**Background**

Small assembly and packing halls still carry totes by hand between fixed roller stations. A specialist maker of handling equipment, which sells through dealers, wants to offer these halls a small automated guided vehicle with a roller conveyor on top. It follows magnetic tape, stops beside a station and passes one tote over sideways. Dealers install and service it with ordinary hand tools.

**Goals**

- Carry one plastic tote, 550 x 375 x 80 mm, with a payload of 50 kg.
- Travel at 35 m/min loaded, equally well in both directions along the tape.
- Hand a tote over within 5 s, and keep it aboard if power fails.
- Work an 8-hour shift on one charge, on 24 V, drawing 330 W at rated drive.
- One person changes the battery without dismantling the conveyor.
- Works cost of 8,000 euros at most.

**Constraints**

- Volume: 200 a year.
- Stations: roller tops lie between 730 and 785 mm above the floor, fixed for each site at installation. Their frames end 310 mm from the tape's centreline.
- Lane: 600 mm wide, centred on the tape, up to 500 mm high. Above that, the vehicle may reach 420 mm from the centreline on the side away from the station.
- Overall length 900 mm at most; empty mass 130 kg at most.
- Floor: dry indoor concrete with dips of up to 8 mm, 30 mm wide tape and floor tags.
- Emergency stop from full speed with full load within 200 mm. The vehicle stays put without power, yet one person can push it away with a flat battery.
- Safety functions to ISO 3691-4.

## Design

**What the vehicle has to push, stop and reach**

With its ballast the vehicle weighs 125 kg empty, so 175 kg loaded. Rolling resistance at 3 % is 52 N and accelerating at 1 m/s² takes 175 N: 227 N together. The tote crosses with its 550 mm side along the transfer, so the deck is long crosswise while the chassis stays in a 600 mm lane.

**Running both ways in a 600 mm lane**

1. *Two driven wheels at mid-length, a swivel caster near each corner.* A single steered wheel at one end would follow the tape differently in each direction. Two wheels that steer by their speed difference behave alike both ways. Each end therefore has its own tape sensor, scanner and bumper edge.

2. *Right-angle gearboxes.* The track is 420 mm, which leaves 296 mm between the arms that carry the wheels. A motor with brake and encoder is 124 mm long; with an inline reducer of about 70 mm, two need 388 mm. Widening the vehicle from 544 mm to the full lane gives only 352 mm. So the motors lie along the direction of travel.
   - Speed: 3,000 rpm / 40 = 75 rpm on a 150 mm wheel, 35.3 m/min.
   - Torque: 0.32 N m x 40 x 0.75 = 9.6 N m; rated at 9.5 N m, that is 127 N per wheel. The pair gives 253 N against 227 N needed.
   - The gearbox is rated at 25 N m against a 19 N m peak. Two 6004 bearings in the arm keep wheel load off it.

**Keeping grip over an 8 mm dip**

3. *Sprung swing arms.* Rigid wheels between four casters would hang free over a dip. Each arm pivots 170 mm ahead of the axle and moves the wheel 10 mm up or down. The spring gives 130 N x 250/170 = 191 N at the wheel; the unit's own weight brings this to about 250 N.

4. *A low pivot, 42 mm above the floor.* A tyre force changes the wheel load by only 42/170, a quarter of itself. At a friction of 0.6 the weaker direction still holds 130 N, just above the rated drive. A stiffer spring would grip better but take load off the casters, which keep the vehicle upright.

5. *Spring-applied brakes.* Each gives 0.3 N m x 40 / 0.075 m = 160 N at the tyre and closes without power. Hand levers behind the side covers lift them when the battery is flat, and a switch on each lever blocks driving until it is home.

**Carrying the deck at the station's height**

6. *A welded steel frame under an aluminium lid.* Laser-cut S235, mostly 3 and 5 mm thick, needs no tooling at 200 a year. The 10 mm lid takes the pedestal's threads directly; in 6061 it weighs about 5 kg, in steel it would weigh over 14 kg. Under the frame, between the gearboxes, hang two ballast plates of 12 mm steel, 5 kg each. They bring the empty vehicle from 115 to 125 kg; if it weighs less, up to five fit, with longer screws.

7. *Bolted height setting.* A lift would add a motor, guides and a safety function for a height that changes only at installation. Instead, four legs clamp beside four posts of 30 x 80 mm profile. Roller tops can be set from 723 to 793 mm.

8. *Battery and electrics in the pedestal.* The battery lies on two acetal runners and slides out through one end, below the deck.

**Passing the tote across**

9. *Eight 50 mm rollers at 80 mm pitch, one motor.* The tote's base, about 507 mm long, always rests on at least six while it is aboard. Eight motorised rollers would cost eight motors and drivers. Here one 60 W gearmotor turns the fourth roller through a toothed belt, and seven round belts pass the drive on. It gives 5.7 N m / 0.025 m = 228 N; starting a 50 kg tote at 1 m/s² with 5 % rolling resistance takes 75 N.

10. *Guides.* The belt guards stand 436 mm apart for a 375 mm tote, and their ends flare by 15 degrees to lead it in.

11. *An exit stop that fails shut.* A spring lifts a pin between the last two rollers and a solenoid pulls it down. At the bottom the spring gives 17 N; less 3 N for the weight of pin and plunger, the solenoid holds 14 N against its 20 N rating. Under a tote that is half across, the pin cannot rise. The deck motor therefore has a spring-applied brake, fed with the solenoid because the rollers turn only while the pin is down. It gives 0.2 N m x 40 / 0.025 m = 320 N at the driven roller. A sprung hand lever lifts it, under the deck on the side away from the station.

**Seeing people and stopping for them**

12. *Scanners behind open slots.* Each scanner looks through a 24 mm slot in a dark polycarbonate band that runs round both corners, so no window lies in its beam. The rubber edges, 16 mm thick, cannot absorb the stopping distance; they are the last guard. When an edge or a stop button is pressed, a safety relay opens two contactors, cuts the drive torque and closes the brakes together.

**Cables**

Motor leads have slack loops above the arms. Leads pass from chassis to pedestal through split entries that close round leads with their plugs on. Deck leads rise in a perforated duct beside one post.

**Making**

- Frame, pedestal, brackets and covers: laser-cut sheet, folded or rolled where needed. Threads are tapped in the plate or come from clinch and weld nuts. The frame is coated after welding.
- Swing arms milled, end caps routed, lid laser-cut: 6061.
- Posts, legs, rails and cross members: sawn 6063 profile, tapped in ports that the section already has.
- Axles, pins, spacers and roller heads: turned.
- Tyres: polyurethane moulded onto the hubs, held by a ring in the rim.
- Bands: polycarbonate, laser-cut with a tie across the slot; the tie is routed out once the corners are bent hot.
- Bought: motors, gearboxes, bearings, casters, belts, battery, sensors, switchgear and fasteners.

**Assembly and service**

1. Weld and coat the frame.
2. Build each drive unit on the bench with its spring held on the arm; fit both from below, then tape sensors, scanners, casters, ballast plates and tag reader.
3. Fit lid, gland plates, electrical plates and battery tray.
4. Lower the pedestal with its posts onto two dowels; drive its screws through holes in the roof, then plug them.
5. Slide the legs onto the posts and clamp them. Build the deck separately and hang it on the legs.
6. Fit battery, panels, covers and bumpers.

For service, a wheel slides off outward once the side cover, the bar across the wheel opening and the axle's screw are off. The battery comes out after one panel, one plug and one strap.

**Check against the brief**

- Payload 50 kg: the motors' forces suffice by calculation, with 253 N against 227 N; the grip of the round belts is not worked out, which must be done before release. To be tested.
- Speed: met both ways, 35.3 m/min at rated motor speed; following the tape and reading the tags are to be tested.
- Handover in 5 s: 624 mm at 0.196 m/s is 3.2 s, plus 0.4 s for the stop; to be tested.
- Tote kept aboard without power: met by the spring, which holds the pin 20 mm above the rollers, once the tote is wholly aboard; missed during a handover, when the pin cannot rise under the tote. The deck motor's brake then stops the rollers and holds the tote where it is, until its hand lever lets one person draw it clear of the gap; its hold through the round belts is to be tested. The miss stays open: the buyer has yet to be asked whether holding the tote there is enough.
- 8 hours: an estimated mean of 88 W takes 704, with the ballast at most 821, of 24 x 40 = 960 Wh; to be tested.
- 24 V, 330 W: wheel motors 2 x 5.5 A x 24 V = 264 W, the rest for electronics; to be measured.
- Battery change: met; the pack weighs 10 kg and has a handle.
- Ordinary hand tools: met; the screws for height setting, wheels and battery take hex keys of 2 to 6 mm.
- Station heights: met, 723 to 793 mm. Gap to the station frame: 22 mm.
- Lane: met on straight tape, 544 mm at the bumper edges. In bends the corners stay inside it only from a tape radius of about 1.7 m, so the sites' radii have to be asked for. Far overhang: met, 380 mm. Length: met, 812 mm.
- Mass: 100 to 115 kg by estimate without ballast, made up to 125 kg by two to five plates; to be weighed.
- Dips of 8 mm: met for contact, with 10 mm of travel. There the wheel load falls to about 194 N and, with the pivot 50 mm above the contact, grip in the weaker direction to 99 N, below rated drive. With the ballast and both wheels in a dip, 198 N against 227 N leaves a full load 0.8 m/s² instead of 1 m/s².
- Emergency stop: 30.3 J / 261 N = 116 mm on the level, 153 mm with both wheels in a dip; every 10 ms of brake delay adds 6 mm. To be tested.
- Staying put without power: met on a level floor, by the spring-applied brakes, which hold up to the tyres' grip, 261 N in the weaker direction.
- Pushing with a flat battery: both brakes lift by hand; push force to be tested.
- ISO 3691-4: not shown. Detecting people needs performance level d, but the model has obstacle scanners with no stated level. Safety-rated ones must replace them, as the edges cannot absorb the stopping distance. All safety functions are then to be validated.
- Cost: not costed; parts and labour must be priced against the 8,000 euros. Sheet parts without tooling, one deck motor and the bolted height setting serve it.

Weak spots: the sprung wheels take load from the casters. Without ballast, by estimate, a side push of 80 to 110 N at the deck rail would lift two casters of the empty vehicle. Braking astern at the tyres' limit pitches it with 122 N m; 132 N m would hold the casters down at 115 kg, but only about 100 N m at 100 kg, where two would lift. The ballast plates under the frame therefore bring the empty vehicle to 125 kg, which holds the casters down with about 153 N m and raises the lowest side push from 80 to about 120 N. Whether that withstands someone leaning on the deck at its highest setting has to be worked out. Both weak spots come first in testing.

design.py (build123d, millimetres) builds the pieces and their assembly, and ends with product, the parts list, where each made piece names the folder of its shop programs. Its other words: bodies: what moves as one, the first standing still; joins: how the copies of a body hold; joints: a tree, each at 0 in the pose drawn; stops: copies that meet at the end of a range; couples: gears, screws, belts and cables; rolls: how it runs on the floor; springs: their two ends; cables: drawn only; order: each copy with the way it comes from, and how far; show: about six seconds of the product at work; along: threaded on before the wire is fixed; carries: the load of its use; yearly: how many are made in a year; spec: the ratings, loads, sizes and flows of such a product; drives: what moves each axis; tools: tool points with their payload. Part 1 of 4:

FILE: design.py
"""Tape-guided tote carrier with a crosswise roller deck. X is travel, Y is transfer, Z is up."""
import math
from functools import cache

from build123d import *


# ---------------------------------------------------------------- sizes
CLEAR = {3: 3.4, 4: 4.5, 5: 5.5, 6: 6.6, 8: 9}  # ISO 273 clearance holes
GAP, LEAD_IN = 0.5, 0.5  # seam between covers; chamfer on bores and shaft ends
WASHER_T = 1.6  # ISO 7089, M8
CLINCH = {4: (5.4, 7.9, 2), 5: (6.4, 8.7, 2), 6: (8.7, 11, 4)}  # self-clinching nuts: hole, body, height
WELD_NUT, WELD_COLLAR, WELD_HOLE = (14, 5.6), (10.4, 0.9), 10.5  # DIN 929 M8: hexagon, centring collar, and the hole that takes it
WIDE = {3: 4.2, 5: 6.5, 6: 7.5}  # holes whose screws span a welded or bolted frame

# Chassis skin
LENGTH, WIDTH, CORNER_R = 770, 510, 70
SEAM_X = 280
NOSE = LENGTH / 2 - SEAM_X
HEM_Z, LID_Z, LID_T, COVER_T = 22, 240, 10, 2
SKIN_PLAY = 0.25  # a side, between the coated frame and the end covers, whose flanks spring in as they are screwed on
TOP_Z = LID_Z + LID_T
COVER_SCREWS = [(x, z) for x in (-265, 0, 265) for z in (47, 215)]
GRILLE, GRILLE_AT = 82, (213, 180)
GRILLE_SLOT, GRILLE_PITCH, GRILLE_SLOTS = (44, 3), 6, 9
GRILLE_STUDS = [(u, v) for u in (-34, 34) for v in (-34, 34)]  # speaker frame
SPEAKER_D, CHARGE_U, EYE_U = 70, -15, 17

# End covers; x from the seam
BAND_X, BAND_Z = 12, (161, 227)
SCAN_SLOT_X, SCAN_SLOT_H = 31, 24  # open slot in the band, about the scanner's plane and dark like the band
NOTCH_X, NOTCH_Z = 33, 68
SKIRT_SCREWS = [(23, 40), (23, 122)]
BAND_SCREWS = [(23, 171), (23, 217)]
BUMPER_SCREWS = [(41, 31), (41, 53)]
SONAR_Y, SONAR_Z, SONAR_D = (-159, -53, 53, 159), 132, 18
CAP_SCREWS = [(13, -239), (88, -153), (88, 0), (88, 153), (13, 239)]
CAP_EDGE_R = 3
STOP_BUTTON_AT, BUTTON_D, BUTTON_PLAY = (42, 182), 22, 0.3  # IEC 60947-5-1 mounting hole
BUTTON_POCKET, BUTTON_PANEL_T = 40, 4  # a 22 mm operator clamps 1 to 6 mm
LEDGE_W, LEDGE_T, LEDGE_PLAY, LEDGE_TAB, LEDGE_TABS = 26, 4, 1, 36, [(58, -239), *CAP_SCREWS[1:-1], (58, 239)]
SEAT_H, SEAT_T, SEAT_Z = 14, 1.5, (153, 217)  # strips behind both edges of the band
CARRIER_X, CARRIER_R, CARRIER_TOP, CARRIER_T = 110, 62, 66, 3
CARRIER_Y = WIDTH / 2 - COVER_T + CARRIER_T
EDGE_OUT, EDGE_H, EDGE_Z, EDGE_TAB = 16, 38, 42, 2
EDGE_EYE_D = 7  # the screws' heads pass through the rubber tabs and bear on the carrier
EDGE_LEAD_AT = (135, 50)

# Welded frame
PLATE_T, HEAVY_T = 3, 5
FRAME_Y = WIDTH / 2 - COVER_T - SKIN_PLAY - PLATE_T
BASE_Z, BASE_X, BASE_R = 100, 373, 62
BASE_TOP = BASE_Z + HEAVY_T
SIDE_Z, SIDE_EAR_Z = 24, LID_Z - LEDGE_T
SIDE_WINDOWS = [(-200, -110, 38, 92), (140, 200, 38, 92), (-240, -110, 120, 215), (110, 160, 120, 215)]  # the low ones reach brake lever and pivot pin
ARCH_X, ARCH_TOP, ARCH_LAND, ARCH_Y, ARCH_HEM, ARCH_T = 84, 166, 2, 186, 128, 1.5  # the wheel comes off outward through the side plate
ARCH_BAR, ARCH_BAR_SCREWS = (210, 20), [(-95, 0), (95, 0)]
BULKHEAD_X, BULKHEAD_FLANGE, BULKHEAD_WINDOW = 278, 53, (-190, 190, 122, 215)
CAP_BRACKET_Y, CAP_BRACKET_T, CAP_BRACKET_POST, CAP_BRACKET_REACH, CAP_BRACKET_ARM = 130, 4, 30, 98, (24, 12)
NOSE_W, NOSE_LAP, NOSE_TIP = 23, 16, 6
NOSE_HOLES = [(CARRIER_X - CARRIER_T - NOSE_W / 2, y) for y in (-150, 150)]  # they hold the nose plate down while its edges are broken
STAY_Y, STAY_T, STAY_ROOT, STAY_FOOT = 110, 4, 48, 20
WHEEL_WELL, MOTOR_WELL, LEVER_WELL = (-104, ARCH_X, 70, ARCH_Y), (-215, 0, 70, 148), (-180, -135, 70, 160)
BASE_WINDOWS = [(-215, 84, -42, 42), (112, 212, -120, 120)]
BALLAST, BALLAST_PLATES, BALLAST_SCREWS = (380, 140, 12), 2, [(x, y) for x in (-95, 95) for y in (-56, 56)]  # 5 kg a plate, between the gearboxes; five fit, with longer screws
BASE_HOLES, CABLE_HOLE_D = [(240, 0), *[(s * x, s * y) for s in (1, -1) for x, y in ((300, 0), (350, EDGE_LEAD_AT[0]))]], 20
LID_SCREWS = [(x, y) for x in (-240, 240) for y in (-215, 215)]
LID_WINDOWS, WINDOW_R = [(-136, 136, -64, 64), (-195, 195, -195, -112), (-195, 195, 112, 195)], 12

# Gland plates, which shut the pedestal off from the wheels and the floor
GLAND_PLATE, GLAND_PLATE_Y, GLAND_SCREWS = (420, 92, 1.5), 154, [(u, v) for u in (-203, 203) for v in (-30, 30)]
ENTRY_SLOT, ENTRY_V, ENTRY_PORTS, ENTRY_PITCH, ENTRY_PORT_D = (364, 14), 31, 36, 10, 6.4

# Battery, which slides out through the end of the pedestal
BATTERY, BATTERY_PLAY, PAD, PAD_T, PAD_SQUEEZE = (330, 140, 170), 2, (120, 40), 3, 0.5  # the strap draws the battery into its pad
TRAY_T, TRAY_H, TRAY_EAR_Y, TRAY_EAR_H = 1.5, 70, 100, 36
TRAY_BACK, TRAY_Y = BATTERY[0] / 2 + PAD_T - PAD_SQUEEZE, BATTERY[1] / 2 + BATTERY_PLAY
RUNNER, RUNNER_L, RUNNER_Y, RUNNER_SCREW_X, RUNNER_SINK = 20, 320, 52, 148, 0.5
BATTERY_Z = TOP_Z + TRAY_T + RUNNER
BATTERY_HANDLE, BATTERY_HANDLE_Z, BATTERY_PLUG, BATTERY_PLUG_Z = (110, 42, 12), 85, (38, 17, 40), 135
STRAP_W, STRAP_T, STRAP_Z, STRAP_SCREWS = 30, 3, TRAY_H - TRAY_EAR_H / 2, [(-89, 0), (89, 0)]

# Drive unit; x toward the pivot, z outward from the arm's inner face. The left one is turned over on a mirrored arm, so that both pivots lie ahead and low
WHEEL_D, WHEEL_W, TRACK, TREAD, CROWN = 150, 40, 420, 6, 1
ARM_Y, ARM_T, ARM_BLOCK, ARM_NECK, ARM_R = 148, 38, 72, 32, 12
ARM_MID = ARM_Y + ARM_T / 2
PIVOT_X, PIVOT_Z, PIVOT_D, PIVOT_PLAY = 170, 42, 12, 0.08  # the bushes close by 0.03 as they are pressed in
PIVOT_DROP = WHEEL_D / 2 - PIVOT_Z
BUSH_D, BUSH_L, BUSH_FLANGE, BUSH_PRESS, BUSH_LEAD = 16, 14, (22, 2), 0.05, 1  # the flanges' chamfers lead the arm into its fork
FORK, FORK_GAP = (18, 25, 17), ARM_T + 2 * BUSH_FLANGE[1] + 1  # behind, ahead of and below the pivot
PIN_HEAD, CLIP_GROOVE, PIN_TIP = (18, 3), (9, 1.15), 3  # DIN 6799 size 9
WHEEL_BEARING, SHOULDER, SHOULDER_D = (20, 42, 12), 3, 36  # 6004, H7 bore
SPACER_L = ARM_T - SHOULDER - 2 * WHEEL_BEARING[2]
SPACER_D, COLLAR_D, RETAINER = 26, 25, 68
JOURNAL_D, SEAT_D, STUB_D, STUB_L = 20.01, 19.98, 14.98, 50  # k6 journal; sliding seats in wheel and gearbox
HUB_D, HUB_DISH_D, HUB_HOLES, TREAD_KEY = WHEEL_D - 2 * TREAD, 116, (6, 37, 24), (6, 1.5)
WHEEL_MID = TRACK / 2 - ARM_Y
HUB_WEB = 2 * (WHEEL_MID - ARM_T - SPACER_L)
AXLE_END = WHEEL_MID + HUB_WEB / 2 - 1
WHEEL_KEY, STUB_KEY = (6, 20, 3.5), (5, 28, 3)  # DIN 6885: width, length, depth in the shaft
WHEEL_KEY_Z, STUB_KEY_Z = WHEEL_MID - 1, -27
AXLE_WASHER, AXLE_THREAD = (32, 5), 18
GEARBOX, GEARBOX_RATIO = 70, 40
GEARBOX_SCREWS = [(u, v) for u in (-26, 26) for v in (-26, 26)]
MOTOR_X, MOTOR_FLANGE, MOTOR_PCD, MOTOR_PILOT, MOTOR_D, MOTOR_SHAFT = -70, (60, 7), 70, 50, 56, 8  # 60 mm servo flange
MOTOR_L, BRAKE_L, ENCODER_L, PLUG_H = 70, 32, 22, 38
BRAKE_PLUG_Z, LEVER_Z, LEVER_YOKE, LEVER_L, LEVER_THROW = -23, -8, (30, 32.5, 8), 128, 10  # from the brake's face
LEVER_BOSS, LEVER_DIP = (36, 12), 30  # radius and diameter; degrees below the motor's axis, so that the handle clears the base plate with the bump stop squashed flat
LEVER_OUT, LEVER_DROP = (LEVER_BOSS[0] * f(math.radians(LEVER_DIP)) for f in (math.cos, math.sin))
LEVER_SWITCH, SWITCH_PLUNGER = (10, 18), (4, 2)
MOTOR_SCREWS = [(MOTOR_PCD / 2 * math.cos(math.radians(a)), MOTOR_PCD / 2 * math.sin(math.radians(a))) for a in (45, 135, 225, 315)]

WHEEL_TRAVEL = 10
SWING = round(math.degrees(math.asin(WHEEL_TRAVEL / PIVOT_X)), 1)
TAIL_X, TAIL_Z, TAIL_HALF, SPRING_X, SPRING_POCKET, ROD_HOLE = -98, 51, 6, -80, (29, 2), 14
TAIL_DROP = WHEEL_D / 2 - TAIL_Z
ROD_D, ROD_HEAD, ROD_HEX, ROD_STUD, ROD_RELIEF = 10, (22, 6), 19, 33, (6.2, 2.65)
BUMP, BUMP_GRIP = (18, 6), 0.4
SPRING_BRACKET_X, SPRING_BRACKET_Z, SPRING_BRACKET_W, SPRING_BRACKET_T, SPRING_BRACKET_REACH = -115, 151, 36, 6, 53
GUIDE_D, GUIDE_FLANGE, GUIDE_THREAD = 19, (30, 3), 16
WHEEL_SPRING = dict(wire=2.8, outer=28, active_coils=12, free_length=131, fitted_length=SPRING_BRACKET_Z - GUIDE_FLANGE[1] - TAIL_Z - TAIL_HALF)
DROOP_Z = round(TAIL_Z - TAIL_HALF - (PIVOT_X - SPRING_X + ROD_HEAD[0] / 2) * math.tan(math.radians(SWING)), 1)
BUMP_Z = round(TAIL_Z + TAIL_HALF + (PIVOT_X - SPRING_X + BUMP[0] / 2) * math.tan(math.radians(SWING)), 1)

# Casters and floor sensors
CASTER_AT = [(x, y) for x in (-285, 285) for y in (-175, 175)]
CASTER_PLATE, CASTER_D, CASTER_W, CASTER_TRAIL = (80, 76, 4), 75, 25, 25
CASTER_SCREWS = [(u, v) for u in (-28, 28) for v in (-27, 27)]
TAPE_X, TAPE_Z, TAPE_BAR, TAPE_EAR_Y, TAPE_EAR_Z = 355, 25, (30, 165, 25), 70, 52
TAPE_RANGE = (-3, 11)  # with the bumper off, a straight key reaches the screws over this whole travel, between nose plate and skirt
TAPE_BRACKET_W, TAPE_BRACKET_FOOT, TAPE_BRACKET_Z, TAPE_SCREWS = 200, 30, 40, [(-16, -91), (-16, 91)]
READER_X, READER_Z, READER, READER_EAR_Y, READER_SPACER_D = 240, 28, (80, 60, 22), 42, 14
READER_SPACER_L = BASE_Z - READER_Z - READER[2]
SCANNER_X, SCANNER_H, SCANNER, SCANNER_SCREWS = 340, 40, 50, [(-12, -15), (12, 15)]
SCANNER_BRACKET, SCANNER_FOOT_Y = (44, 64, 112, 2), 46
SCAN_Z = BASE_TOP + SCANNER_H + 49  # the beam's plane, midway up the scanner's window

# Pedestal; z from the lid
PEDESTAL_X, PEDESTAL_Y, PEDESTAL_H, ROOF_T, PANEL_T = 260, 245, 230, 3, 1.2
ROOF_Z = TOP_Z + PEDESTAL_H
PANEL_SCREW_X, PANEL_SCREW_Y, PANEL_SCREW_Z = 241, 205, (13, 214)
END_FRAME_X, END_FRAME_Y, END_FRAME_H = PEDESTAL_X - PANEL_T, PEDESTAL_Y - PANEL_T, PEDESTAL_H - ROOF_T
END_FRAME_FLANGE, END_FRAME_FOOT, END_FRAME_WINDOW = 38, 310, (-180, 180, 18, 212)
PEDESTAL_SCREW_X, PEDESTAL_SCREW_Y, DOWEL, WELD_PLAY = 235, (-95, -35, 35, 95), (10, 20, 10), 2
ACCESS_D = 16  # a plugged hole in the roof over each pedestal screw
ANTENNA_AT, ANTENNA, ANTENNA_STUD = (-130, 212), (50, 16), (16, 14)
SCREEN, SCREEN_Z = (120, 80), 135
ISOLATOR_AT, LAMP_AT, RESET_AT, RELEASE_AT, PANEL_STOP_AT = (150, 70), (150, 160), (-150, 70), (-90, 50), (-150, 160)

# Electrical plates; u along the plate, v above the lid
GEAR_Y, GEAR_W, GEAR_H, GEAR_T, GEAR_FOOT = 107, 380, 200, 2, 27
GEAR_SCREWS = [(u, 17) for u in (-150, -50, 50, 150)]
DIN_V, DIN_L, DIN_SCREW_U, DIN_H, MODULE_H, TERMINAL_OUT = 155, 370, 175, 7.5, 80, 43  # EN 60715 rail, 35 x 7.5
DRIVER_U, DRIVER_V, DRIVER, DRIVER_EAR_U = (-125, 0, 125), 62, (104, 74, 30), 56
OUTLET_U, SOCKET_V, SOCKET_H, DRIVER_PLUG = (-30, 0, 30), 24, 6, (14, 9, 22)  # encoder, safe torque off, motor; all sockets face the side panel
OUTLETS = [u + du for u in DRIVER_U for du in OUTLET_U[u == DRIVER_U[1]:]]  # the deck motor has no encoder
FUSE_U, CONTACTOR_U, CONVERTER_U, TERMINALS_U = -140, (-90, -40), 30, 115
PLC_U, RELAY_U, RADIO_U, SONAR_UNIT_U = 100, -10, -71, -125
BOARD, BOARD_V, BOARD_LIFT, BOARD_HOLE_D = (150, 80, 1.6), 58, 8, 3.2
BOARD_HOLES = [(u, v) for u in (-70, 0, 70) for v in (-35, 35)]
SOCKETS = {"supply": (-58, 28), "drivers": (-38, 28), "plc": (-16, 28), "photocells": (20, 28), "dock": (40, 28), "solenoid": (57, 28),
           "front tape": (-54, -28), "reader": (-35, -28), "rear tape": (-16, -28), "eye": (30, -28), "speaker": (55, -28)}

# Posts and legs: 30 x 80 profile with 8 mm slots
PROFILE, PROFILE_R, PROFILE_WALL, CORE_V = (30, 80), 2, 2.5, 21
SLOT_8, SLOT_6 = (8.2, 2.2, 16, 13), (6.4, 2, 11, 8)  # mouth, lip, width, depth
TAP_DRILL, PORT_THREAD = {4: 3.3, 6: 5, 8: 6.8}, {4: 12, 6: 18, 8: 20}
POST_X, POST_Y, POST_H = 242, 195, 183
LEG_X, LEG_Z, LEG_H = POST_X + PROFILE[0], 525, 120
CLAMP, CLAMP_BOLT_V = (60, 90, 3), 30
SLOT_BAR_W, SLOT_BAR_L, SLOT_BAR_T, RAIL_NUT_T = 15, 76, 8, 5
TIE_Z, BRACKET_Z, CORNER_BRACKET = 540, 509, (28, 70, 4)
HEIGHT_RANGE = (-15, 55)
STOP_BOLT_Z = LEG_Z + HEIGHT_RANGE[0] - 8
FOOT_ANGLE, FOOT_BOLT = (42, 35, 4), 26
POST_CAP_T = 2
HANGER_W, HANGER_TIP_W, HANGER_H, HANGER_SHOULDER, HANGER_FLANGE = 148, 76, 88, 21, 30
HANGER_BOLT_DROP, HANGER_SCREW_V = (37, 76), 62
DUCT_AT, DUCT, DUCT_T, DUCT_HOLES, DUCT_HOLE_D = (241, 126), (35, 25, 140), 1.5, (10, 13, 4), 20
DUCT_FOOT, DUCT_SCREWS = (-50, -7, 12.5), [(-30, 3), (-42, 3)]  # the duct comes off its leads to bare the clamp bolts behind it

# Deck rails; u outward from the inner face, v up from the underside
DECK_X, DECK_Y = 290, (-380, 284)
RAIL_Z, RAIL_W, RAIL_H, RAIL_WEB, RAIL_BLOCK, RAIL_LIP = 654, 32, 144, 3, 10, 12
RAIL_X, RAIL_Y = DECK_X - RAIL_W, DECK_Y[0] + RAIL_W
RAIL_L, RAIL_TOP = DECK_Y[1] - RAIL_Y, RAIL_Z + RAIL_H
CAP_PORTS = [(26, 5), (26, RAIL_H - 5)]
WEB_PORTS, PORT_BOSS = [(5, 37), (5, 82)], 8
STRIP_U, STRIP_T, STRIP_PLAY, RAIL_CAP_T = 29.5, 1.5, 0.2, 2
END_RAIL_L = 2 * (DECK_X - RAIL_CAP_T)
CORNER_PLATE, CORNER_PLATE_T, CORNER_SCREWS = (62, 120), 3, [(-46, 16), (-16, 52), (-16, 100)]
CORNER_TIE_W, CORNER_TIE_L = 16, math.dist(*CORNER_SCREWS[:2])  # under each closed corner; the rails hide all of it but a screw's head
RAIL_CABLE_AT, RAIL_CABLE_D = (130, 674), 12

# Rollers and their drive
ROLLERS, ROLLER_PITCH, FIRST_ROLLER_Y, ROLLER_Z, DRIVEN = 8, 80, -310, 713, 3
ROLLER_Y = [FIRST_ROLLER_Y + k * ROLLER_PITCH for k in range(ROLLERS)]
MEMBER, MEMBER_Y, MEMBER_Z = 30, [ROLLER_Y[k] for k in (0, 4, 7)], 671.5  # each cross member lies squarely under a roller, so that the gap opens under 7 mm
ROLLER_D, ROLLER_WALL, ROLLER_GAP, END_FLOAT, SPINDLE_D = 50, 1.5, 4, 0.5, 12
ROLLER_X = RAIL_X - ROLLER_GAP
ROLLER_BEARING, RING_PRESS, HEAD_BORE, SPINDLE_SPACER_D = (12, 28, 8), 0.01, 22, 16  # 6001, M7 bore
GROOVE_HEAD_L, PLAIN_HEAD_L, SPIGOT_L, BOND_GAP = 34, 18, 14, 0.3  # the heads are bonded in with epoxy
TUBE_L = 2 * ROLLER_X - GROOVE_HEAD_L - PLAIN_HEAD_L
GROOVES, GROOVE_R, GROOVE_ROOT_D, CORD_D = (10, 24), 3, 38, 5
TEETH, PULLEY_D, PULLEY_W, TOOTH_GAP, TOOTH_DEPTH = 28, 43.4, 12, 3.2, 2.2  # HTD 5M
BELT_W, BELT_T, BELT_CENTRES = 9, 1.7, 100
PULLEY_FLANGE, PULLEY_HUB, PULLEY_BORE, PULLEY_KEY = (50, 3), (26, 10), 12, (4, 16, 2.5)
DECK_MOTOR_X, DECK_MOTOR_Z, DECK_MOTOR_L, DECK_MOTOR_PILOT = -226, ROLLER_Z - BELT_CENTRES, 150, 40
DECK_MOTOR_SCREWS = [(u, v) for u in (-19, 19) for v in (-19, 19)]
BRACKET_BACK, BRACKET_HALF, BRACKET_TOP, BRACKET_FLANGE, BRACKET_SLOTS_U, TENSION = 48, 36, 72, 70, (28, 54), 8
CRADLE_HALF, CRADLE_TOP, CRADLE_GAP = 38, 92, 6
GUARD_HALF, GUARD_DEPTH, GUARD_T, GUARD_EAR, GUARD_SCREW_U, GUARD_CHEEK = 29, 33, 2, 47, 41, (26, 132)
BELT_GUARD, BELT_GUARD_Z, COMB_DEPTHS, COMB_GAP = (40, 1.5, 628), 753, (38, 64), 3
FLARE, FLARE_TIP, FLARE_RELIEF, FLARE_FREE = 15, 10, 2, 40  # the guards lead the tote in; a lip on the rail's side stiffens all but the tip
ROLLERS_MID, BELT_GUARD_SCREWS, BELT_GUARD_SCREW_Z = sum(ROLLER_Y) / ROLLERS, (-2 * ROLLER_PITCH, 0, 2 * ROLLER_PITCH), 725
PHOTOCELL_Y, PHOTOCELL_Z, PHOTOCELL_D = (FIRST_ROLLER_Y, 150, 260), 777, 12  # the first halts the tote clear of the exit stop

# Exit stop and docking eye
STOP_Y, STOP_STROKE, STOP_PIN_D, STOP_PLAY = ROLLER_Y[-1] - ROLLER_PITCH / 2, 25, 12, 0.2
STOP_PLATE_Z, STOP_PLATE_W, STOP_PLATE_BOSS, STOP_PLATE_SCREW_X = MEMBER_Z - MEMBER / 2 - HEAVY_T, 54, 80, 18
STOP_GUIDE, STOP_GUIDE_FLANGE, STOP_CHAMBER = (26, 73), (47, 5), (21.5, 56)
STOP_SPIGOT, SOLENOID_PILOT = (25.96, 7), (26, 2.5)  # the guide is centred in the solenoid's face
FINGER_PLATE, FINGER_SCREWS, FINGER_THREAD = (90, 35, 1.5), [(-9.5, 0), (9.5, 0)], 8  # 3 mm from the rollers on both sides
STOP_COLLAR, STOP_NECK, STOP_TIP, STOP_THREAD = (20.5, 4), 24, 46, 10
SOLENOID, SOLENOID_END_T, SOLENOID_SCREW_X, PIN_SWITCH = (50, 120), 6, 19, (24, 16, 10)
PLUNGER, PLUNGER_NOSE, PLUNGER_CONE, PLUNGER_PLAY = (22, 122), (16, 41), (4, 40), 0.2  # a long-stroke plunger, whose cone dips into the pole
STOP_SEAT = HEAVY_T + STOP_CHAMBER[1] - STOP_STROKE - STOP_COLLAR[1]
STOP_SPRING = dict(wire=1.2, outer=20, active_coils=14, free_length=108, fitted_length=STOP_SEAT + SOLENOID_PILOT[1])
DOCK_AT, DOCK_BRACKET, DOCK_SLOT, DOCK_DROP = (163, 233), (24, 138, 30, 5), 36, 106

# Tote
TOTE, TOTE_AT, TOTE_RIM, TOTE_LIP, TOTE_TAPER, TOTE_WALL, TOTE_R = (375, 550, 80), (20, -63), 14, 15, 10, 2.5, 30

# ISO 4762 and ISO 7380 heads: diameter, height, key
SOCKET_HEAD = {3: (5.5, 3, 2.5), 4: (7, 4, 3), 5: (8.5, 5, 4), 6: (10, 6, 5), 8: (13, 8, 6)}
BUTTON_HEAD = {3: (5.7, 1.65, 2), 4: (7.6, 2.2, 2.5), 5: (9.5, 2.75, 3), 8: (14, 4.4, 5)}
SUNK_HEAD = {3: (6.7, 2), 4: (9, 2.5), 6: (13.4, 4)}  # ISO 10642: diameter, key

PLAN, FRONT, SIDE = Plane.XY, Plane.XZ, Plane.YZ
CUT, STANDING = Mode.SUBTRACT, (Align.CENTER, Align.CENTER, Align.MIN)


# ---------------------------------------------------------------- sketches
def discs(plane, centres, d):
    with BuildSketch(plane) as sketch:
        with Locations(*centres):
            Circle(d / 2)
    return sketch.sketch


def disc(plane, d):
    return discs(plane, [(0, 0)], d)


def boxes(plane, *spans, r=0):
    """Rectangles (u0, u1, v0, v1), merged, with corners of radius r."""
    with BuildSketch(plane) as sketch:
        for u0, u1, v0, v1 in spans:
            with Locations(((u0 + u1) / 2, (v0 + v1) / 2)):
                Rectangle(abs(u1 - u0), abs(v1 - v0))
        if r:
            fillet(sketch.vertices(), r)
    return sketch.sketch


def centred(w, h, u=0, v=0):
    return u - w / 2, u + w / 2, v - h / 2, v + h / 2


def slots(plane, centres, length, width, angle=0):
    with BuildSketch(plane) as sketch:
        with Locations(*centres):
            SlotOverall(length, width, rotation=angle)
    return sketch.sketch


def outline(plane, corners):
    """A polygon; a corner (u, v, r) is rounded."""
    with BuildSketch(plane) as sketch:
        Polygon(*[c[:2] for c in corners], align=None)
        for u, v, r in (c for c in corners if len(c) > 2):
            fillet(sketch.vertices().sort_by_distance((u, v, 0))[0], r)
    return sketch.sketch


def folded(plane, path, t, r=None):
    """Section of a strip t thick that lies left of path, with square bends of inner radius r."""
    r = r or t
    ways = [(Vector(b) - Vector(a)).normalized() for a, b in zip(path, path[1:])]
    lefts = [Vector(-w.Y, w.X) * t for w in ways]
    near, far = [path[0]], [tuple(Vector(path[0]) + lefts[0])[:2]]
    for k, corner in enumerate(path[1:-1]):
        turns_left = ways[k].cross(ways[k + 1]).Z > 0
        near.append((*corner, r + t * turns_left))
        far.append((*tuple(Vector(corner) + lefts[k] + lefts[k + 1])[:2], r + t * (not turns_left)))
    return outline(plane, [*near, path[-1], tuple(Vector(path[-1]) + lefts[-1])[:2], *far[::-1]])


def half_section(*corners):
    """Corners (diameter, z) of a turned piece."""
    return outline(FRONT, [(d / 2, *rest) for d, *rest in corners])


def sleeve(bore, d, length, c=0.3):
    return half_section((bore + 2 * c, 0), (d - 2 * c, 0), (d, c), (d, length - c), (d - 2 * c, length), (bore + 2 * c, length), (bore, length - c), (bore, c))


def hexagon(plane, across):
    with BuildSketch(plane) as sketch:
        RegularPolygon(across / 2, 6, major_radius=False)
    return sketch.sketch


def tee_slot(slot, face, angle):
    """A T-slot in the face that lies `face` from the middle, toward `angle`."""
    mouth, lip, width, depth = slot
    half = [(face + 1, mouth / 2), (face - lip, mouth / 2), (face - lip, width / 2), (face - depth, width / 2, 0.5)]
    return outline(PLAN.rotated((0, 0, angle)), [*half, *[(u, -v, *r) for u, v, *r in half[::-1]]])


def nose_path(x0, x1, y):
    return [(x0, -y), (x1, -y), (x1, y), (x0, y)]


def nose_outline(plane, x0, inset):
    x1, y, r = NOSE - inset, WIDTH / 2 - inset, CORNER_R - inset
    return outline(plane, [(x0, -y), (x1, -y, r), (x1, y, r), (x0, y)])


def both_ends(points):
    return [*points, *[(-x, -y) for x, y in points]]


def mirrored(points):
    return [(s * (SEAM_X + x), z) for s in (-1, 1) for x, z in points]


# ---------------------------------------------------------------- frame
def make_base_plate():
    with BuildPart() as plate:
        extrude(boxes(PLAN, centred(2 * BASE_X, 2 * FRAME_Y), r=BASE_R), HEAVY_T)
        for s in (1, -1):
            wells = (WHEEL_WELL, MOTOR_WELL, LEVER_WELL, (-ARCH_X, ARCH_X, ARCH_Y, WIDTH))
            extrude(boxes(PLAN, *[(x0, x1, s * y0, s * y1) for x0, x1, y0, y1 in wells], r=2.5), HEAVY_T, mode=CUT)
        extrude(boxes(PLAN, *BASE_WINDOWS, r=WINDOW_R), HEAVY_T, mode=CUT)
        extrude(discs(PLAN, BASE_HOLES, CABLE_HOLE_D), HEAVY_T, mode=CUT)
        extrude(discs(PLAN, [(x + u, y + v) for x, y in CASTER_AT for u, v in CASTER_SCREWS] + BALLAST_SCREWS, WELD_HOLE), HEAVY_T, mode=CUT)
        extrude(discs(PLAN, both_ends([(TAPE_X + u, v) for u, v in TAPE_SCREWS]) + [(READER_X, s * READER_EAR_Y) for s in (-1, 1)], 5), HEAVY_T, mode=CUT)
        extrude(discs(PLAN, both_ends([(SCANNER_X, s * SCANNER_FOOT_Y) for s in (-1, 1)]), 4), HEAVY_T, mode=CUT)
    return plate.part


def make_ballast_plate():
    return make_flat(*BALLAST, BALLAST_SCREWS, CLEAR[8])


ARCH_BAR_Z = COVER_SCREWS[0][1]


def make_side_plate():
    """The welding jig pins both side plates by their screw holes."""
    ear, toe = SEAM_X + NOTCH_X, SEAM_X + CARRIER_X - CARRIER_R
    half = [(toe, SIDE_Z, 2), (toe, CARRIER_TOP - 2, 2), (ear, CARRIER_TOP - 2, 2), (ear, SIDE_EAR_Z, 2), (BULKHEAD_X, SIDE_EAR_Z, 2), (BULKHEAD_X, LID_Z)]
    with BuildPart() as plate:
        extrude(outline(FRONT, [*half, *[(-x, *rest) for x, *rest in half[::-1]]]), PLATE_T)
        extrude(boxes(FRONT, *SIDE_WINDOWS, (-ARCH_X, ARCH_X, 0, ARCH_TOP), r=WINDOW_R), PLATE_T, mode=CUT)
        extrude(discs(FRONT, [(s * PIVOT_X, PIVOT_Z) for s in (-1, 1)], PIN_HEAD[0] + 2), PLATE_T, mode=CUT)
        extrude(discs(FRONT, [GRILLE_AT], SPEAKER_D), PLATE_T, mode=CUT)
        extrude(discs(FRONT, [(GRILLE_AT[0] + u, GRILLE_AT[1] + v) for u, v in GRILLE_STUDS], CLEAR[3]), PLATE_T, mode=CUT)
        extrude(discs(FRONT, COVER_SCREWS + mirrored(SKIRT_SCREWS + BAND_SCREWS + BUMPER_SCREWS), 3), PLATE_T, mode=CUT)
        with Locations(*[FRONT.offset(PLATE_T) * Pos(x, ARCH_BAR_Z) for x, _ in ARCH_BAR_SCREWS]):
            CounterSinkHole(CLEAR[3] / 2, SUNK_HEAD[3][0] / 2, counter_sink_angle=90)
    return plate.part


def make_wheel_arch():
    """A mudguard, welded round the side plate's opening; y outward from its inner wall."""
    x, top, t = ARCH_X + ARCH_LAND, ARCH_TOP + ARCH_LAND, ARCH_T
    with BuildPart() as arch:
        extrude(folded(FRONT.offset(-3 * t), [(-x, BASE_TOP), (-x, top), (x, top), (x, BASE_TOP)], t), ARCH_Y + 3 * t - FRAME_Y)
        extrude(folded(SIDE, [(t, ARCH_HEM), (t, top), (4 * t, top)], t), x - 2 * t, both=True)
    return arch.part


def make_arch_bar():
    """Closes the foot of the wheel's opening, and takes the side cover's middle screw."""
    with BuildPart() as bar:
        extrude(boxes(PLAN, centred(*ARCH_BAR), r=2), PLATE_T)
        extrude(discs(PLAN, ARCH_BAR_SCREWS, 3), PLATE_T, mode=CUT)
        extrude(disc(PLAN, STANDOFF_D), PLATE_T, mode=CUT)
    return bar.part


def make_cap_bracket():
    """Carries the cap's ledge; its post stands behind the scanner's field and its arm above it."""
    post, reach, (root, tip), top = CAP_BRACKET_POST, CAP_BRACKET_REACH, CAP_BRACKET_ARM, SIDE_EAR_Z
    with BuildPart() as bracket:
        extrude(outline(FRONT, [(0, BASE_TOP), (post, BASE_TOP), (post, top - root, 8), (reach, top - tip, 3), (reach, top, 3), (0, top)]), CAP_BRACKET_T / 2, both=True)
    return bracket.part


def make_bulkhead():
    with BuildPart() as wall:
        extrude(folded(FRONT, [(0, BASE_TOP), (0, LID_Z), (-BULKHEAD_FLANGE, LID_Z)], PLATE_T), FRAME_Y, both=True)
        extrude(boxes(SIDE, BULKHEAD_WINDOW, r=WINDOW_R), -PLATE_T, mode=CUT)
        extrude(discs(PLAN.offset(LID_Z), [(x - BULKHEAD_X, y) for x, y in LID_SCREWS if x > 0], CLINCH[6][0]), -PLATE_T, mode=CUT)
    return wall.part


def make_nose_plate():
    """Lies flat behind the bumper's crown, round both corners, and butts against the side plates' toes; x from the seam."""
    x, y, r, toe = CARRIER_X - CARRIER_T, FRAME_Y + PLATE_T, CARRIER_R - CARRIER_T, CARRIER_X - CARRIER_R
    heel = toe - NOSE_LAP
    inside = [(heel, FRAME_Y - NOSE_TIP), (toe - 2, y - NOSE_W, 4), (x - NOSE_W, y - NOSE_W, r - NOSE_W)]
    with BuildPart() as plate:
        extrude(outline(PLAN, [(heel, -y), (x, -y, r), (x, y, r), (heel, y)]), HEAVY_T / 2, both=True)
        extrude(outline(PLAN, [*[(u, -v, *rest) for u, v, *rest in inside], *inside[::-1]]), HEAVY_T / 2, both=True, mode=CUT)
        extrude(boxes(PLAN, *[(heel, toe, s * FRAME_Y, s * y) for s in (-1, 1)]), HEAVY_T / 2, both=True, mode=CUT)
        extrude(discs(PLAN, NOSE_HOLES, CLEAR[5]), HEAVY_T / 2, both=True, mode=CUT)
    return plate.part


def make_nose_stay():
    """Braces the nose plate against the base plate, between the tape sensor and a caster."""
    x, z = SEAM_X + CARRIER_X - CARRIER_T - NOSE_W, EDGE_Z + HEAVY_T / 2
    with BuildPart() as stay:
        extrude(outline(FRONT, [(x, z), (x + STAY_FOOT, z), (BASE_X, BASE_Z), (BASE_X - STAY_ROOT, BASE_Z)]), STAY_T / 2, both=True)
    return stay.part


def make_pivot_fork():
    """An upright channel under the base plate, open toward the wheel; origin on the pivot."""
    y, (behind, ahead, below) = FORK_GAP / 2 + HEAVY_T, FORK
    with BuildPart() as fork:
        extrude(folded(PLAN.offset(-below), nose_path(-behind, ahead, y), HEAVY_T), below + BASE_Z - PIVOT_Z)
        extrude(outline(FRONT, [(-behind, -below), (-behind + below / 2, -below), (-behind, -below / 2)]), y, both=True, mode=CUT)
        extrude(disc(FRONT, PIVOT_D), y, both=True, mode=CUT)
    return fork.part


def make_spring_bracket():
    top = SPRING_BRACKET_Z + SPRING_BRACKET_T - BASE_TOP
    with BuildPart() as bracket:
        extrude(folded(FRONT, [(SPRING_BRACKET_REACH, top), (0, top), (0, 0)], SPRING_BRACKET_T), SPRING_BRACKET_W / 2, both=True)
        extrude(discs(PLAN.offset(top), [(SPRING_X - SPRING_BRACKET_X, 0)], CLEAR[8]), -SPRING_BRACKET_T, mode=CUT)
    return bracket.part


LID_TAPS_8 = [(s * PEDESTAL_SCREW_X, y) for s in (1, -1) for y in PEDESTAL_SCREW_Y]
LID_TAPS_6 = both_ends([(u, v - GEAR_Y) for u, v in GEAR_SCREWS])
LID_DOWELS = both_ends([(PEDESTAL_SCREW_X, 0)])
LID_TAPS_4 = [(u, s * GLAND_PLATE_Y + v) for s in (-1, 1) for u, v in GLAND_SCREWS]
RUNNER_SCREWS = [(a * RUNNER_SCREW_X, b * RUNNER_Y) for b in (-1, 1) for a in (-1, 1)]


def make_lid():
    with BuildPart() as lid:
        extrude(boxes(PLAN, centred(2 * SEAM_X - GAP, WIDTH)), LID_T)
        extrude(boxes(PLAN, *LID_WINDOWS, r=WINDOW_R), LID_T, mode=CUT)
        for centres, d in ((LID_SCREWS, WIDE[6]), (LID_TAPS_8, 8), (LID_TAPS_6 + RUNNER_SCREWS, 6), (LID_TAPS_4, 4), (LID_DOWELS, DOWEL[0])):
            extrude(discs(PLAN, centres, d), LID_T, mode=CUT)
    return lid.part


def make_gland_plate():
    w, d, t = GLAND_PLATE
    with BuildPart() as plate:
        extrude(boxes(PLAN, centred(w, d), r=3), t)
        extrude(boxes(PLAN, centred(*ENTRY_SLOT, 0, ENTRY_V), r=2), t, mode=CUT)
        extrude(discs(PLAN, GLAND_SCREWS, CLEAR[4]), t, mode=CUT)
    return plate.part


def make_battery_tray():
    """Open ahead, where its ears lead the battery in and take the strap. It shuts the lid's middle window."""
    t, y, front = TRAY_T, TRAY_Y + TRAY_T, BATTERY[0] / 2
    with BuildPart() as tray:
        extrude(folded(SIDE, [(-y, TRAY_H), (-y, 0), (y, 0), (y, TRAY_H)], t), RUNNER_L / 2, both=True)
        extrude(folded(FRONT, [(-TRAY_BACK - t, TRAY_H), (-TRAY_BACK - t, 0), (0, 0)], t), y - 3 * t, both=True)
        for path in ([(0, TRAY_Y), (front, TRAY_Y), (front, TRAY_EAR_Y)], [(front, -TRAY_EAR_Y), (front, -TRAY_Y), (0, -TRAY_Y)]):
            extrude(folded(PLAN.offset(TRAY_H), path, t), -TRAY_EAR_H)
        extrude(discs(PLAN, RUNNER_SCREWS, CLEAR[6]), t, mode=CUT)
        extrude(discs(SIDE.offset(front), [(u, STRAP_Z) for u, _ in STRAP_SCREWS], CLINCH[5][0]), -t, mode=CUT)
    return tray.part


def make_battery_runner():
    """Along Z; it holds the battery above the end frame's sill."""
    with BuildPart() as runner:
        extrude(boxes(PLAN, centred(RUNNER, RUNNER)), RUNNER_L / 2, both=True)
        with Locations(*[SIDE.offset(RUNNER / 2) * Pos(0, s * RUNNER_SCREW_X) for s in (-1, 1)]):
            CounterSinkHole(CLEAR[6] / 2, SUNK_HEAD[6][0] / 2 + RUNNER_SINK, counter_sink_angle=90)
    return runner.part


def make_battery_pad():
    with BuildPart() as pad:
        extrude(boxes(PLAN, centred(*PAD), r=5), PAD_T)
    return pad.part


def make_battery_strap():
    return make_flat(2 * TRAY_EAR_Y, STRAP_W, STRAP_T, STRAP_SCREWS, CLEAR[5])


# ---------------------------------------------------------------- drive unit
def arm_outline():
    b, n, top = ARM_BLOCK / 2, ARM_NECK / 2, TAIL_HALF + SPRING_POCKET[1]
    eye, knee, heel = PIVOT_X + n, PIVOT_X - ARM_NECK, SPRING_X + SPRING_POCKET[0] / 2 + 4
    return outline(PLAN, [(TAIL_X, -TAIL_DROP - top, 2), (heel, -TAIL_DROP - top, ARM_R), (-b, -b, ARM_R), (b, -b, ARM_R), (knee, -PIVOT_DROP - n, ARM_R),
                          (eye, -PIVOT_DROP - n, n - 1), (eye, n - PIVOT_DROP, n - 1), (knee, n - PIVOT_DROP, ARM_R), (b, ARM_NECK - b, ARM_R), (b, b, 8),
                          (-b, b, 8), (-b, top - TAIL_DROP, ARM_R), (TAIL_X, top - TAIL_DROP, 2)])


def make_swing_arm():
    """The right arm. Its eye lies well below the axle, so that braking hardly jacks the body up."""
    seat, c = WHEEL_BEARING[1], LEAD_IN
    with BuildPart() as arm:
        extrude(arm_outline(), ARM_T)
        revolve(half_section((0, 0), (SHOULDER_D + 2 * c, 0), (SHOULDER_D, c), (SHOULDER_D, SHOULDER), (seat, SHOULDER), (seat, ARM_T - c), (seat + 2 * c, ARM_T), (0, ARM_T)), Axis.Z, mode=CUT)
        extrude(discs(PLAN, GEARBOX_SCREWS, CLEAR[6]), ARM_T, mode=CUT)
        extrude(discs(PLAN, [(PIVOT_X, -PIVOT_DROP)], BUSH_D), ARM_T, mode=CUT)
        chamfer([e for e in arm.edges().filter_by(GeomType.CIRCLE) if abs(e.radius - BUSH_D / 2) < 0.01 and abs(e.arc_center.X - PIVOT_X) < 0.01], c)
        for s in (1, -1):
            tail = Plane((SPRING_X, s * TAIL_HALF - TAIL_DROP, ARM_T / 2), z_dir=(0, s, 0))
            extrude(disc(tail, SPRING_POCKET[0]), SPRING_POCKET[1], mode=CUT)
        extrude(disc(tail, ROD_HOLE), -2 * TAIL_HALF, mode=CUT)
    return arm.part


def make_left_swing_arm():
    with BuildPart() as arm:
        add(make_swing_arm())
        mirror(about=FRONT, mode=Mode.REPLACE)
    return arm.part


def make_pivot_bush():
    d, (flange, t), c = BUSH_D + BUSH_PRESS, BUSH_FLANGE, LEAD_IN
    with BuildPart() as bush:
        revolve(half_section((PIVOT_D + 2 * c, -t), (flange - 2 * BUSH_LEAD, -t), (flange, BUSH_LEAD - t), (flange, 0), (d, 0), (d, BUSH_L - c), (d - 2 * c, BUSH_L), (PIVOT_D, BUSH_L), (PIVOT_D, c - t)), Axis.Z)
    return bush.part


PIN_GRIP = FORK_GAP + 2 * HEAVY_T + 0.8


def make_pivot_pin():
    d, (head, t), (root, w), c = PIVOT_D - PIVOT_PLAY, PIN_HEAD, CLIP_GROOVE, LEAD_IN
    end = PIN_GRIP + w + PIN_TIP
    with BuildPart() as pin:
        revolve(half_section((0, -t), (head, -t), (head, 0), (d, 0), (d, end - c), (d - 2 * c, end), (0, end)), Axis.Z)
        revolve(half_section((root, PIN_GRIP), (head, PIN_GRIP), (head, PIN_GRIP + w + 0.15), (root, PIN_GRIP + w + 0.15)), Axis.Z, mode=CUT)
    return pin.part


def key_seat(key, d, z):
    """The floor of a keyway along Z, on the +X side of a shaft."""
    return Plane((d / 2 - key[2], 0, z), x_dir=(0, 0, 1), z_dir=(1, 0, 0))


def make_axle():
    c = LEAD_IN
    with BuildPart() as axle:
        revolve(half_section((0, -STUB_L), (STUB_D - 2 * c, -STUB_L), (STUB_D, c - STUB_L), (STUB_D, 0), (COLLAR_D, 0), (COLLAR_D, SHOULDER), (JOURNAL_D, SHOULDER),
                             (JOURNAL_D, ARM_T), (SEAT_D, ARM_T + 1), (SEAT_D, AXLE_END - c), (SEAT_D - 2 * c, AXLE_END), (0, AXLE_END)), Axis.Z)
        revolve(blind_thread(8, AXLE_THREAD, AXLE_END), Axis.Z, mode=CUT)
        for key, d, z in ((WHEEL_KEY, SEAT_D, WHEEL_KEY_Z), (STUB_KEY, STUB_D, STUB_KEY_Z)):
            extrude(slots(key_seat(key, d, z), [(0, 0)], key[1], key[0]), key[0], mode=CUT)
    return axle.part


def blind_thread(d, depth, z, way=-1):
    """A tapped hole from the face at z, with its run-out and drill point."""
    core, floor = TAP_DRILL[d], depth + d / 2
    return half_section((0, z), (d, z), (d, z + way * depth), (core, z + way * depth), (core, z + way * floor), (0, z + way * (floor + 0.3 * core)))


def make_sleeve(bore, d, length):
    with BuildPart() as ring:
        revolve(sleeve(bore, d, length), Axis.Z)
    return ring.part


def make_axle_spacer():
    return make_sleeve(WHEEL_BEARING[0] + 0.2, SPACER_D, SPACER_L)


def make_ring_spacer():
    return make_sleeve(SHOULDER_D, WHEEL_BEARING[1] - 0.2, SPACER_L)


def make_axle_washer():
    return make_sleeve(8.5, *AXLE_WASHER)


def make_bearing_retainer():
    with BuildPart() as plate:
        extrude(boxes(PLAN, centred(RETAINER, RETAINER), r=8), PLATE_T)
        extrude(disc(PLAN, SHOULDER_D), PLATE_T, mode=CUT)
        extrude(discs(PLAN, GEARBOX_SCREWS, CLEAR[6]), PLATE_T, mode=CUT)
    return plate.part


HUB_KEYWAY = WHEEL_BEARING[0] / 2 + WHEEL_KEY[0] - WHEEL_KEY[2] + 0.3


def tread_key():
    """The ring by which the tread holds in the rim."""
    width, depth = TREAD_KEY
    return boxes(FRONT, (HUB_D / 2 - depth, HUB_D / 2, -width / 2, width / 2))


def make_wheel_hub():
    bore, c, (count, radius, hole) = WHEEL_BEARING[0], LEAD_IN, HUB_HOLES
    half = [(bore, HUB_WEB / 2 - c), (bore + 2 * c, HUB_WEB / 2), (HUB_DISH_D, HUB_WEB / 2), (HUB_DISH_D, WHEEL_W / 2), (HUB_D, WHEEL_W / 2)]
    with BuildPart() as hub:
        revolve(half_section(*half, *[(d, -z) for d, z in half[::-1]]), Axis.Z)
        revolve(tread_key(), Axis.Z, mode=CUT)
        extrude(boxes(PLAN, (0, HUB_KEYWAY, -WHEEL_KEY[0] / 2, WHEEL_KEY[0] / 2)), WHEEL_W / 2, both=True, mode=CUT)
        with PolarLocations(radius, count, 30):
            Hole(hole / 2)
    return hub.part


def make_tyre():
    w = WHEEL_W / 2
    with BuildPart() as tyre:
        with BuildSketch(FRONT):
            with BuildLine():
                tread = ThreePointArc((WHEEL_D / 2 - CROWN, -w), (WHEEL_D / 2, 0), (WHEEL_D / 2 - CROWN, w))
                Polyline(tread @ 1, (HUB_D / 2, w), (HUB_D / 2, -w), tread @ 0)
            make_face()
            fillet(vertices().group_by(Axis.X)[-1], 2)
        revolve(axis=Axis.Z)
        revolve(tread_key(), Axis.Z)
    return tyre.part


ROD_L = SPRING_BRACKET_Z - GUIDE_THREAD - DROOP_Z


def make_guide_rod():
    """Its hexagon is the arm's droop stop. With the spring guide screwed down to its shoulder it holds the spring on the arm, and its stud finds the bracket."""
    (head, t), (root, w), end, c = ROD_HEAD, ROD_RELIEF, ROD_L + ROD_STUD, LEAD_IN
    with BuildPart() as rod:
        revolve(half_section((0, -t), (head, -t), (head, 0), (ROD_D, 0), (ROD_D, ROD_L - c), (ROD_D - 2 * c, ROD_L), (root, ROD_L), (root, ROD_L + w), (8, ROD_L + w),
                             (8, end - 1), (6, end), (0, end)), Axis.Z)
        extrude(hexagon(PLAN.offset(-t), ROD_HEX), end + t, mode=Mode.INTERSECT)
    return rod.part


GUIDE_L = SPRING_BRACKET_Z - BUMP_Z - BUMP[1]


def make_spring_guide():
    (flange, t), bore, c = GUIDE_FLANGE, ROD_D + 0.2, LEAD_IN
    with BuildPart() as guide:
        revolve(half_section((8, 0), (flange, 0), (flange, t), (GUIDE_D, t), (GUIDE_D, GUIDE_L - 1), (GUIDE_D - 2, GUIDE_L), (bore + 2 * c, GUIDE_L), (bore, GUIDE_L - c),
                             (bore, GUIDE_THREAD), (8, GUIDE_THREAD)), Axis.Z)
    return guide.part


def make_ring(bore, d, length):
    with BuildPart() as ring:
        extrude(disc(PLAN, d), length)
        Hole(bore / 2)
    return ring.part


def make_bump_stop():
    return make_ring(ROD_D - BUMP_GRIP, *BUMP)


def make_coil(spring):
    return make_ring(spring["outer"] - 2 * spring["wire"], spring["outer"], spring["fitted_length"])


def make_wheel_spring():
    return make_coil(WHEEL_SPRING)


# ---------------------------------------------------------------- covers
def make_side_cover():
    with BuildPart() as cover:
        extrude(boxes(FRONT, (GAP / 2 - SEAM_X, SEAM_X - GAP / 2, HEM_Z, LID_Z - GAP), r=1), COVER_T)
        extrude(boxes(FRONT, centred(GRILLE, GRILLE, *GRILLE_AT), r=1), COVER_T, mode=CUT)
        extrude(discs(FRONT, COVER_SCREWS, CLEAR[3]), COVER_T, mode=CUT)
    return cover.part

def make_end_skirt():
    with BuildPart() as skirt:
        extrude(folded(PLAN.offset(HEM_Z), nose_path(GAP / 2, NOSE, WIDTH / 2), COVER_T, CORNER_R - COVER_T), LID_Z - HEM_Z)
        extrude(boxes(FRONT, (BAND_X, NOSE, BAND_Z[0], LID_Z), (NOTCH_X, NOSE, HEM_Z, NOTCH_Z)), WIDTH / 2, both=True, mode=CUT)
        extrude(discs(FRONT, SKIRT_SCREWS, WIDE[3]), WIDTH / 2, both=True, mode=CUT)
        extrude(discs(SIDE.offset(NOSE), [(y, SONAR_Z) for y in SONAR_Y], SONAR_D + BUTTON_PLAY), -COVER_T, mode=CUT)
    return skirt.part


def make_skirt_rim():
    """Welded between the skirt's uprights, above the band."""
    with BuildPart() as rim:
        extrude(folded(PLAN.offset(BAND_Z[1]), nose_path(BAND_X, NOSE, WIDTH / 2), COVER_T, CORNER_R - COVER_T), LID_Z - BAND_Z[1])
    return rim.part


def make_band_seat():
    # Welded inside the skirt and inside the rim, it makes a rebate for the band
    with BuildPart() as seat:
        extrude(folded(PLAN, nose_path(NOTCH_X + 2 * GAP, NOSE - COVER_T, WIDTH / 2 - COVER_T), SEAT_T, CORNER_R - COVER_T - SEAT_T), SEAT_H)
    return seat.part


def make_cap_ledge():
    # Welded from below at five tabs; it rests on the side plates and the cap brackets
    with BuildPart() as ledge:
        extrude(nose_outline(PLAN, 2, COVER_T), LEDGE_T)
        extrude(boxes(PLAN, *[centred(LEDGE_TAB, LEDGE_TAB, x, y) for x, y in LEDGE_TABS]), LEDGE_T, mode=Mode.INTERSECT)
        extrude(nose_outline(PLAN, 2, COVER_T + LEDGE_PLAY), LEDGE_T)
        extrude(nose_outline(PLAN, 0, COVER_T + LEDGE_W), LEDGE_T, mode=CUT)
        extrude(discs(PLAN, CAP_SCREWS, 4), LEDGE_T, mode=CUT)
    return ledge.part


def make_end_cap(button=False):
    with BuildPart() as cap:
        extrude(nose_outline(PLAN, GAP / 2, 0), LID_T)
        fillet(cap.edges().group_by(Axis.Z)[-1].sort_by(Axis.X)[1:], CAP_EDGE_R)
        with Locations(*[(x, y, LID_T) for x, y in CAP_SCREWS]):
            CounterSinkHole(CLEAR[4] / 2, SUNK_HEAD[4][0] / 2, counter_sink_angle=90)
        if button:
            extrude(discs(PLAN, [STOP_BUTTON_AT], BUTTON_D + BUTTON_PLAY), LID_T, mode=CUT)
            extrude(discs(PLAN, [STOP_BUTTON_AT], BUTTON_POCKET), LID_T - BUTTON_PANEL_T, mode=CUT)
    return cap.part


def make_button_cap():
    return make_end_cap(button=True)


def make_sensor_band():
    """Black polycarbonate. The scanner looks through its slot, which runs round both corners: only air lies in the beam, to 90 degrees on each side."""
    with BuildPart() as band:
        extrude(folded(PLAN.offset(BAND_Z[0] + GAP), nose_path(BAND_X + GAP, NOSE, WIDTH / 2), COVER_T, CORNER_R - COVER_T), BAND_Z[1] - BAND_Z[0] - 2 * GAP)
        extrude(boxes(FRONT, (SCAN_SLOT_X, 2 * NOSE, SCAN_Z - SCAN_SLOT_H / 2, SCAN_Z + SCAN_SLOT_H / 2), r=3), WIDTH / 2, both=True, mode=CUT)
        extrude(discs(FRONT, BAND_SCREWS, WIDE[3]), WIDTH / 2, both=True, mode=CUT)
    return band.part


def make_bumper_carrier():
    with BuildPart() as carrier:
        extrude(folded(PLAN.offset(HEM_Z), nose_path(NOTCH_X + GAP, CARRIER_X, CARRIER_Y), CARRIER_T, CARRIER_R - CARRIER_T), CARRIER_TOP - HEM_Z)
        extrude(discs(FRONT, BUMPER_SCREWS, WIDE[3]), CARRIER_Y, both=True, mode=CUT)
        extrude(discs(SIDE.offset(CARRIER_X), [EDGE_LEAD_AT], 8), -CARRIER_T, mode=CUT)
    return carrier.part


def make_grille():
    with BuildPart() as grille:
        extrude(boxes(PLAN, centred(GRILLE - 2 * GAP, GRILLE - 2 * GAP), r=1), COVER_T)
        extrude(slots(PLAN, [(0, (k - (GRILLE_SLOTS - 1) / 2) * GRILLE_PITCH) for k in range(GRILLE_SLOTS)], *GRILLE_SLOT), COVER_T, mode=CUT)
        extrude(discs(PLAN, GRILLE_STUDS, 3), COVER_T, mode=CUT)
    return grille.part


def make_service_plate():
    # Carries the charge socket and the low docking eye
    with BuildPart() as plate:
        extrude(boxes(PLAN, centred(GRILLE - 2 * GAP, GRILLE - 2 * GAP), r=1), COVER_T)
        extrude(discs(PLAN, [(CHARGE_U, 0)], BUTTON_D + BUTTON_PLAY), COVER_T, mode=CUT)
        extrude(discs(PLAN, [(EYE_U, 0)], SONAR_D + BUTTON_PLAY), COVER_T, mode=CUT)
        extrude(discs(PLAN, GRILLE_STUDS, 3), COVER_T, mode=CUT)
    return plate.part


# ---------------------------------------------------------------- sensor mounts
def make_scanner_bracket():
    w, span, feet, t = SCANNER_BRACKET
    y, h = span / 2 - t, SCANNER_H - t
    with BuildPart() as bracket:
        extrude(folded(SIDE, [(-feet / 2, 0), (-y, 0), (-y, h), (y, h), (y, 0), (feet / 2, 0)], t), w / 2, both=True)
        extrude(discs(PLAN, both_ends([(0, SCANNER_FOOT_Y)]), CLEAR[4]), t, mode=CUT)
        extrude(discs(PLAN.offset(h), SCANNER_SCREWS, CLEAR[3]), t, mode=CUT)
    return bracket.part


def make_tape_bracket():
    low, high = TAPE_RANGE
    with BuildPart() as bracket:
        extrude(folded(FRONT, [(PLATE_T, TAPE_BRACKET_Z - BASE_Z), (PLATE_T, 0), (-TAPE_BRACKET_FOOT, 0)], PLATE_T, 4), TAPE_BRACKET_W / 2, both=True)
        extrude(discs(PLAN, TAPE_SCREWS, CLEAR[5]), -PLATE_T, mode=CUT)
        extrude(slots(SIDE, [(s * TAPE_EAR_Y, TAPE_EAR_Z - BASE_Z + (low + high) / 2) for s in (-1, 1)], high - low + CLEAR[4], CLEAR[4], 90), PLATE_T, mode=CUT)
    return bracket.part


def make_reader_spacer():
    return make_sleeve(CLEAR[5], READER_SPACER_D, READER_SPACER_L)


# ---------------------------------------------------------------- pedestal
CORNERS = [(sx, sy) for sx in (1, -1) for sy in (-1, 1)]
POST_SCREWS = [(sx * POST_X, sy * POST_Y + s * CORE_V) for sx, sy in CORNERS for s in (-1, 1)]
FOOT_SCREWS = [(sx * (POST_X - PROFILE[0] / 2 - FOOT_BOLT), sy * POST_Y) for sx, sy in CORNERS]
DUCT_TAPS = [(DUCT_AT[0] + u, DUCT_AT[1] + v) for u, v in DUCT_SCREWS]


def make_roof():
    with BuildPart() as roof:
        extrude(boxes(PLAN, centred(2 * PEDESTAL_X, 2 * PEDESTAL_Y), r=2), ROOF_T)
        for centres, d in ((POST_SCREWS, CLEAR[8]), (FOOT_SCREWS, WELD_HOLE), ([DUCT_AT], DUCT_HOLE_D), (DUCT_TAPS, 4), (LID_TAPS_8, ACCESS_D), ([ANTENNA_AT], ANTENNA_STUD[0] + BUTTON_PLAY)):
            extrude(discs(PLAN, centres, d), ROOF_T, mode=CUT)
    return roof.part


def make_end_frame():
    # Window for the battery to come out through
    foot, relief = END_FRAME_FOOT / 2, 2.5 * PLATE_T
    with BuildPart() as frame:
        extrude(folded(PLAN, nose_path(-END_FRAME_FLANGE, 0, END_FRAME_Y), PLATE_T), END_FRAME_H)
        extrude(boxes(SIDE, END_FRAME_WINDOW, r=WINDOW_R), -PLATE_T, mode=CUT)
        extrude(boxes(SIDE, (-foot - PLATE_T, foot + PLATE_T, 0, relief)), -PLATE_T, mode=CUT)
        extrude(folded(FRONT, [(-END_FRAME_FLANGE, 0), (0, 0), (0, relief)], PLATE_T), foot, both=True)
        for ys, d in ((PEDESTAL_SCREW_Y, CLEAR[8]), ([0], DOWEL[0] + 0.6)):
            extrude(slots(PLAN, [(PEDESTAL_SCREW_X - END_FRAME_X, y) for y in ys], d + WELD_PLAY, d), PLATE_T, mode=CUT)
        extrude(discs(SIDE, [(s * PANEL_SCREW_Y, z) for s in (-1, 1) for z in PANEL_SCREW_Z], CLINCH[5][0]), -PLATE_T, mode=CUT)
        extrude(discs(FRONT, [(PANEL_SCREW_X - END_FRAME_X, z) for z in PANEL_SCREW_Z], CLINCH[5][0]), END_FRAME_Y, both=True, mode=CUT)
    return frame.part


def make_panel(half, screw_u, controls=False):
    with BuildPart() as panel:
        extrude(boxes(FRONT, (-half, half, GAP, END_FRAME_H - GAP), r=1), PANEL_T)
        extrude(discs(FRONT, [(s * screw_u, z) for s in (-1, 1) for z in PANEL_SCREW_Z], WIDE[5]), PANEL_T, mode=CUT)
        if controls:
            extrude(boxes(FRONT, centred(SCREEN[0] + GAP, SCREEN[1] + GAP, 0, SCREEN_Z), r=1), PANEL_T, mode=CUT)
            extrude(discs(FRONT, [ISOLATOR_AT, LAMP_AT, RESET_AT, RELEASE_AT, PANEL_STOP_AT], BUTTON_D + BUTTON_PLAY), PANEL_T, mode=CUT)
    return panel.part


def make_side_panel():
    return make_panel(PEDESTAL_X, PANEL_SCREW_X)


def make_end_panel():
    return make_panel(END_FRAME_Y - GAP, PANEL_SCREW_Y)


def make_screen_panel():
    return make_panel(END_FRAME_Y - GAP, PANEL_SCREW_Y, controls=True)


DRIVER_SCREWS = [(u + s * DRIVER_EAR_U, DRIVER_V) for u in DRIVER_U for s in (-1, 1)]
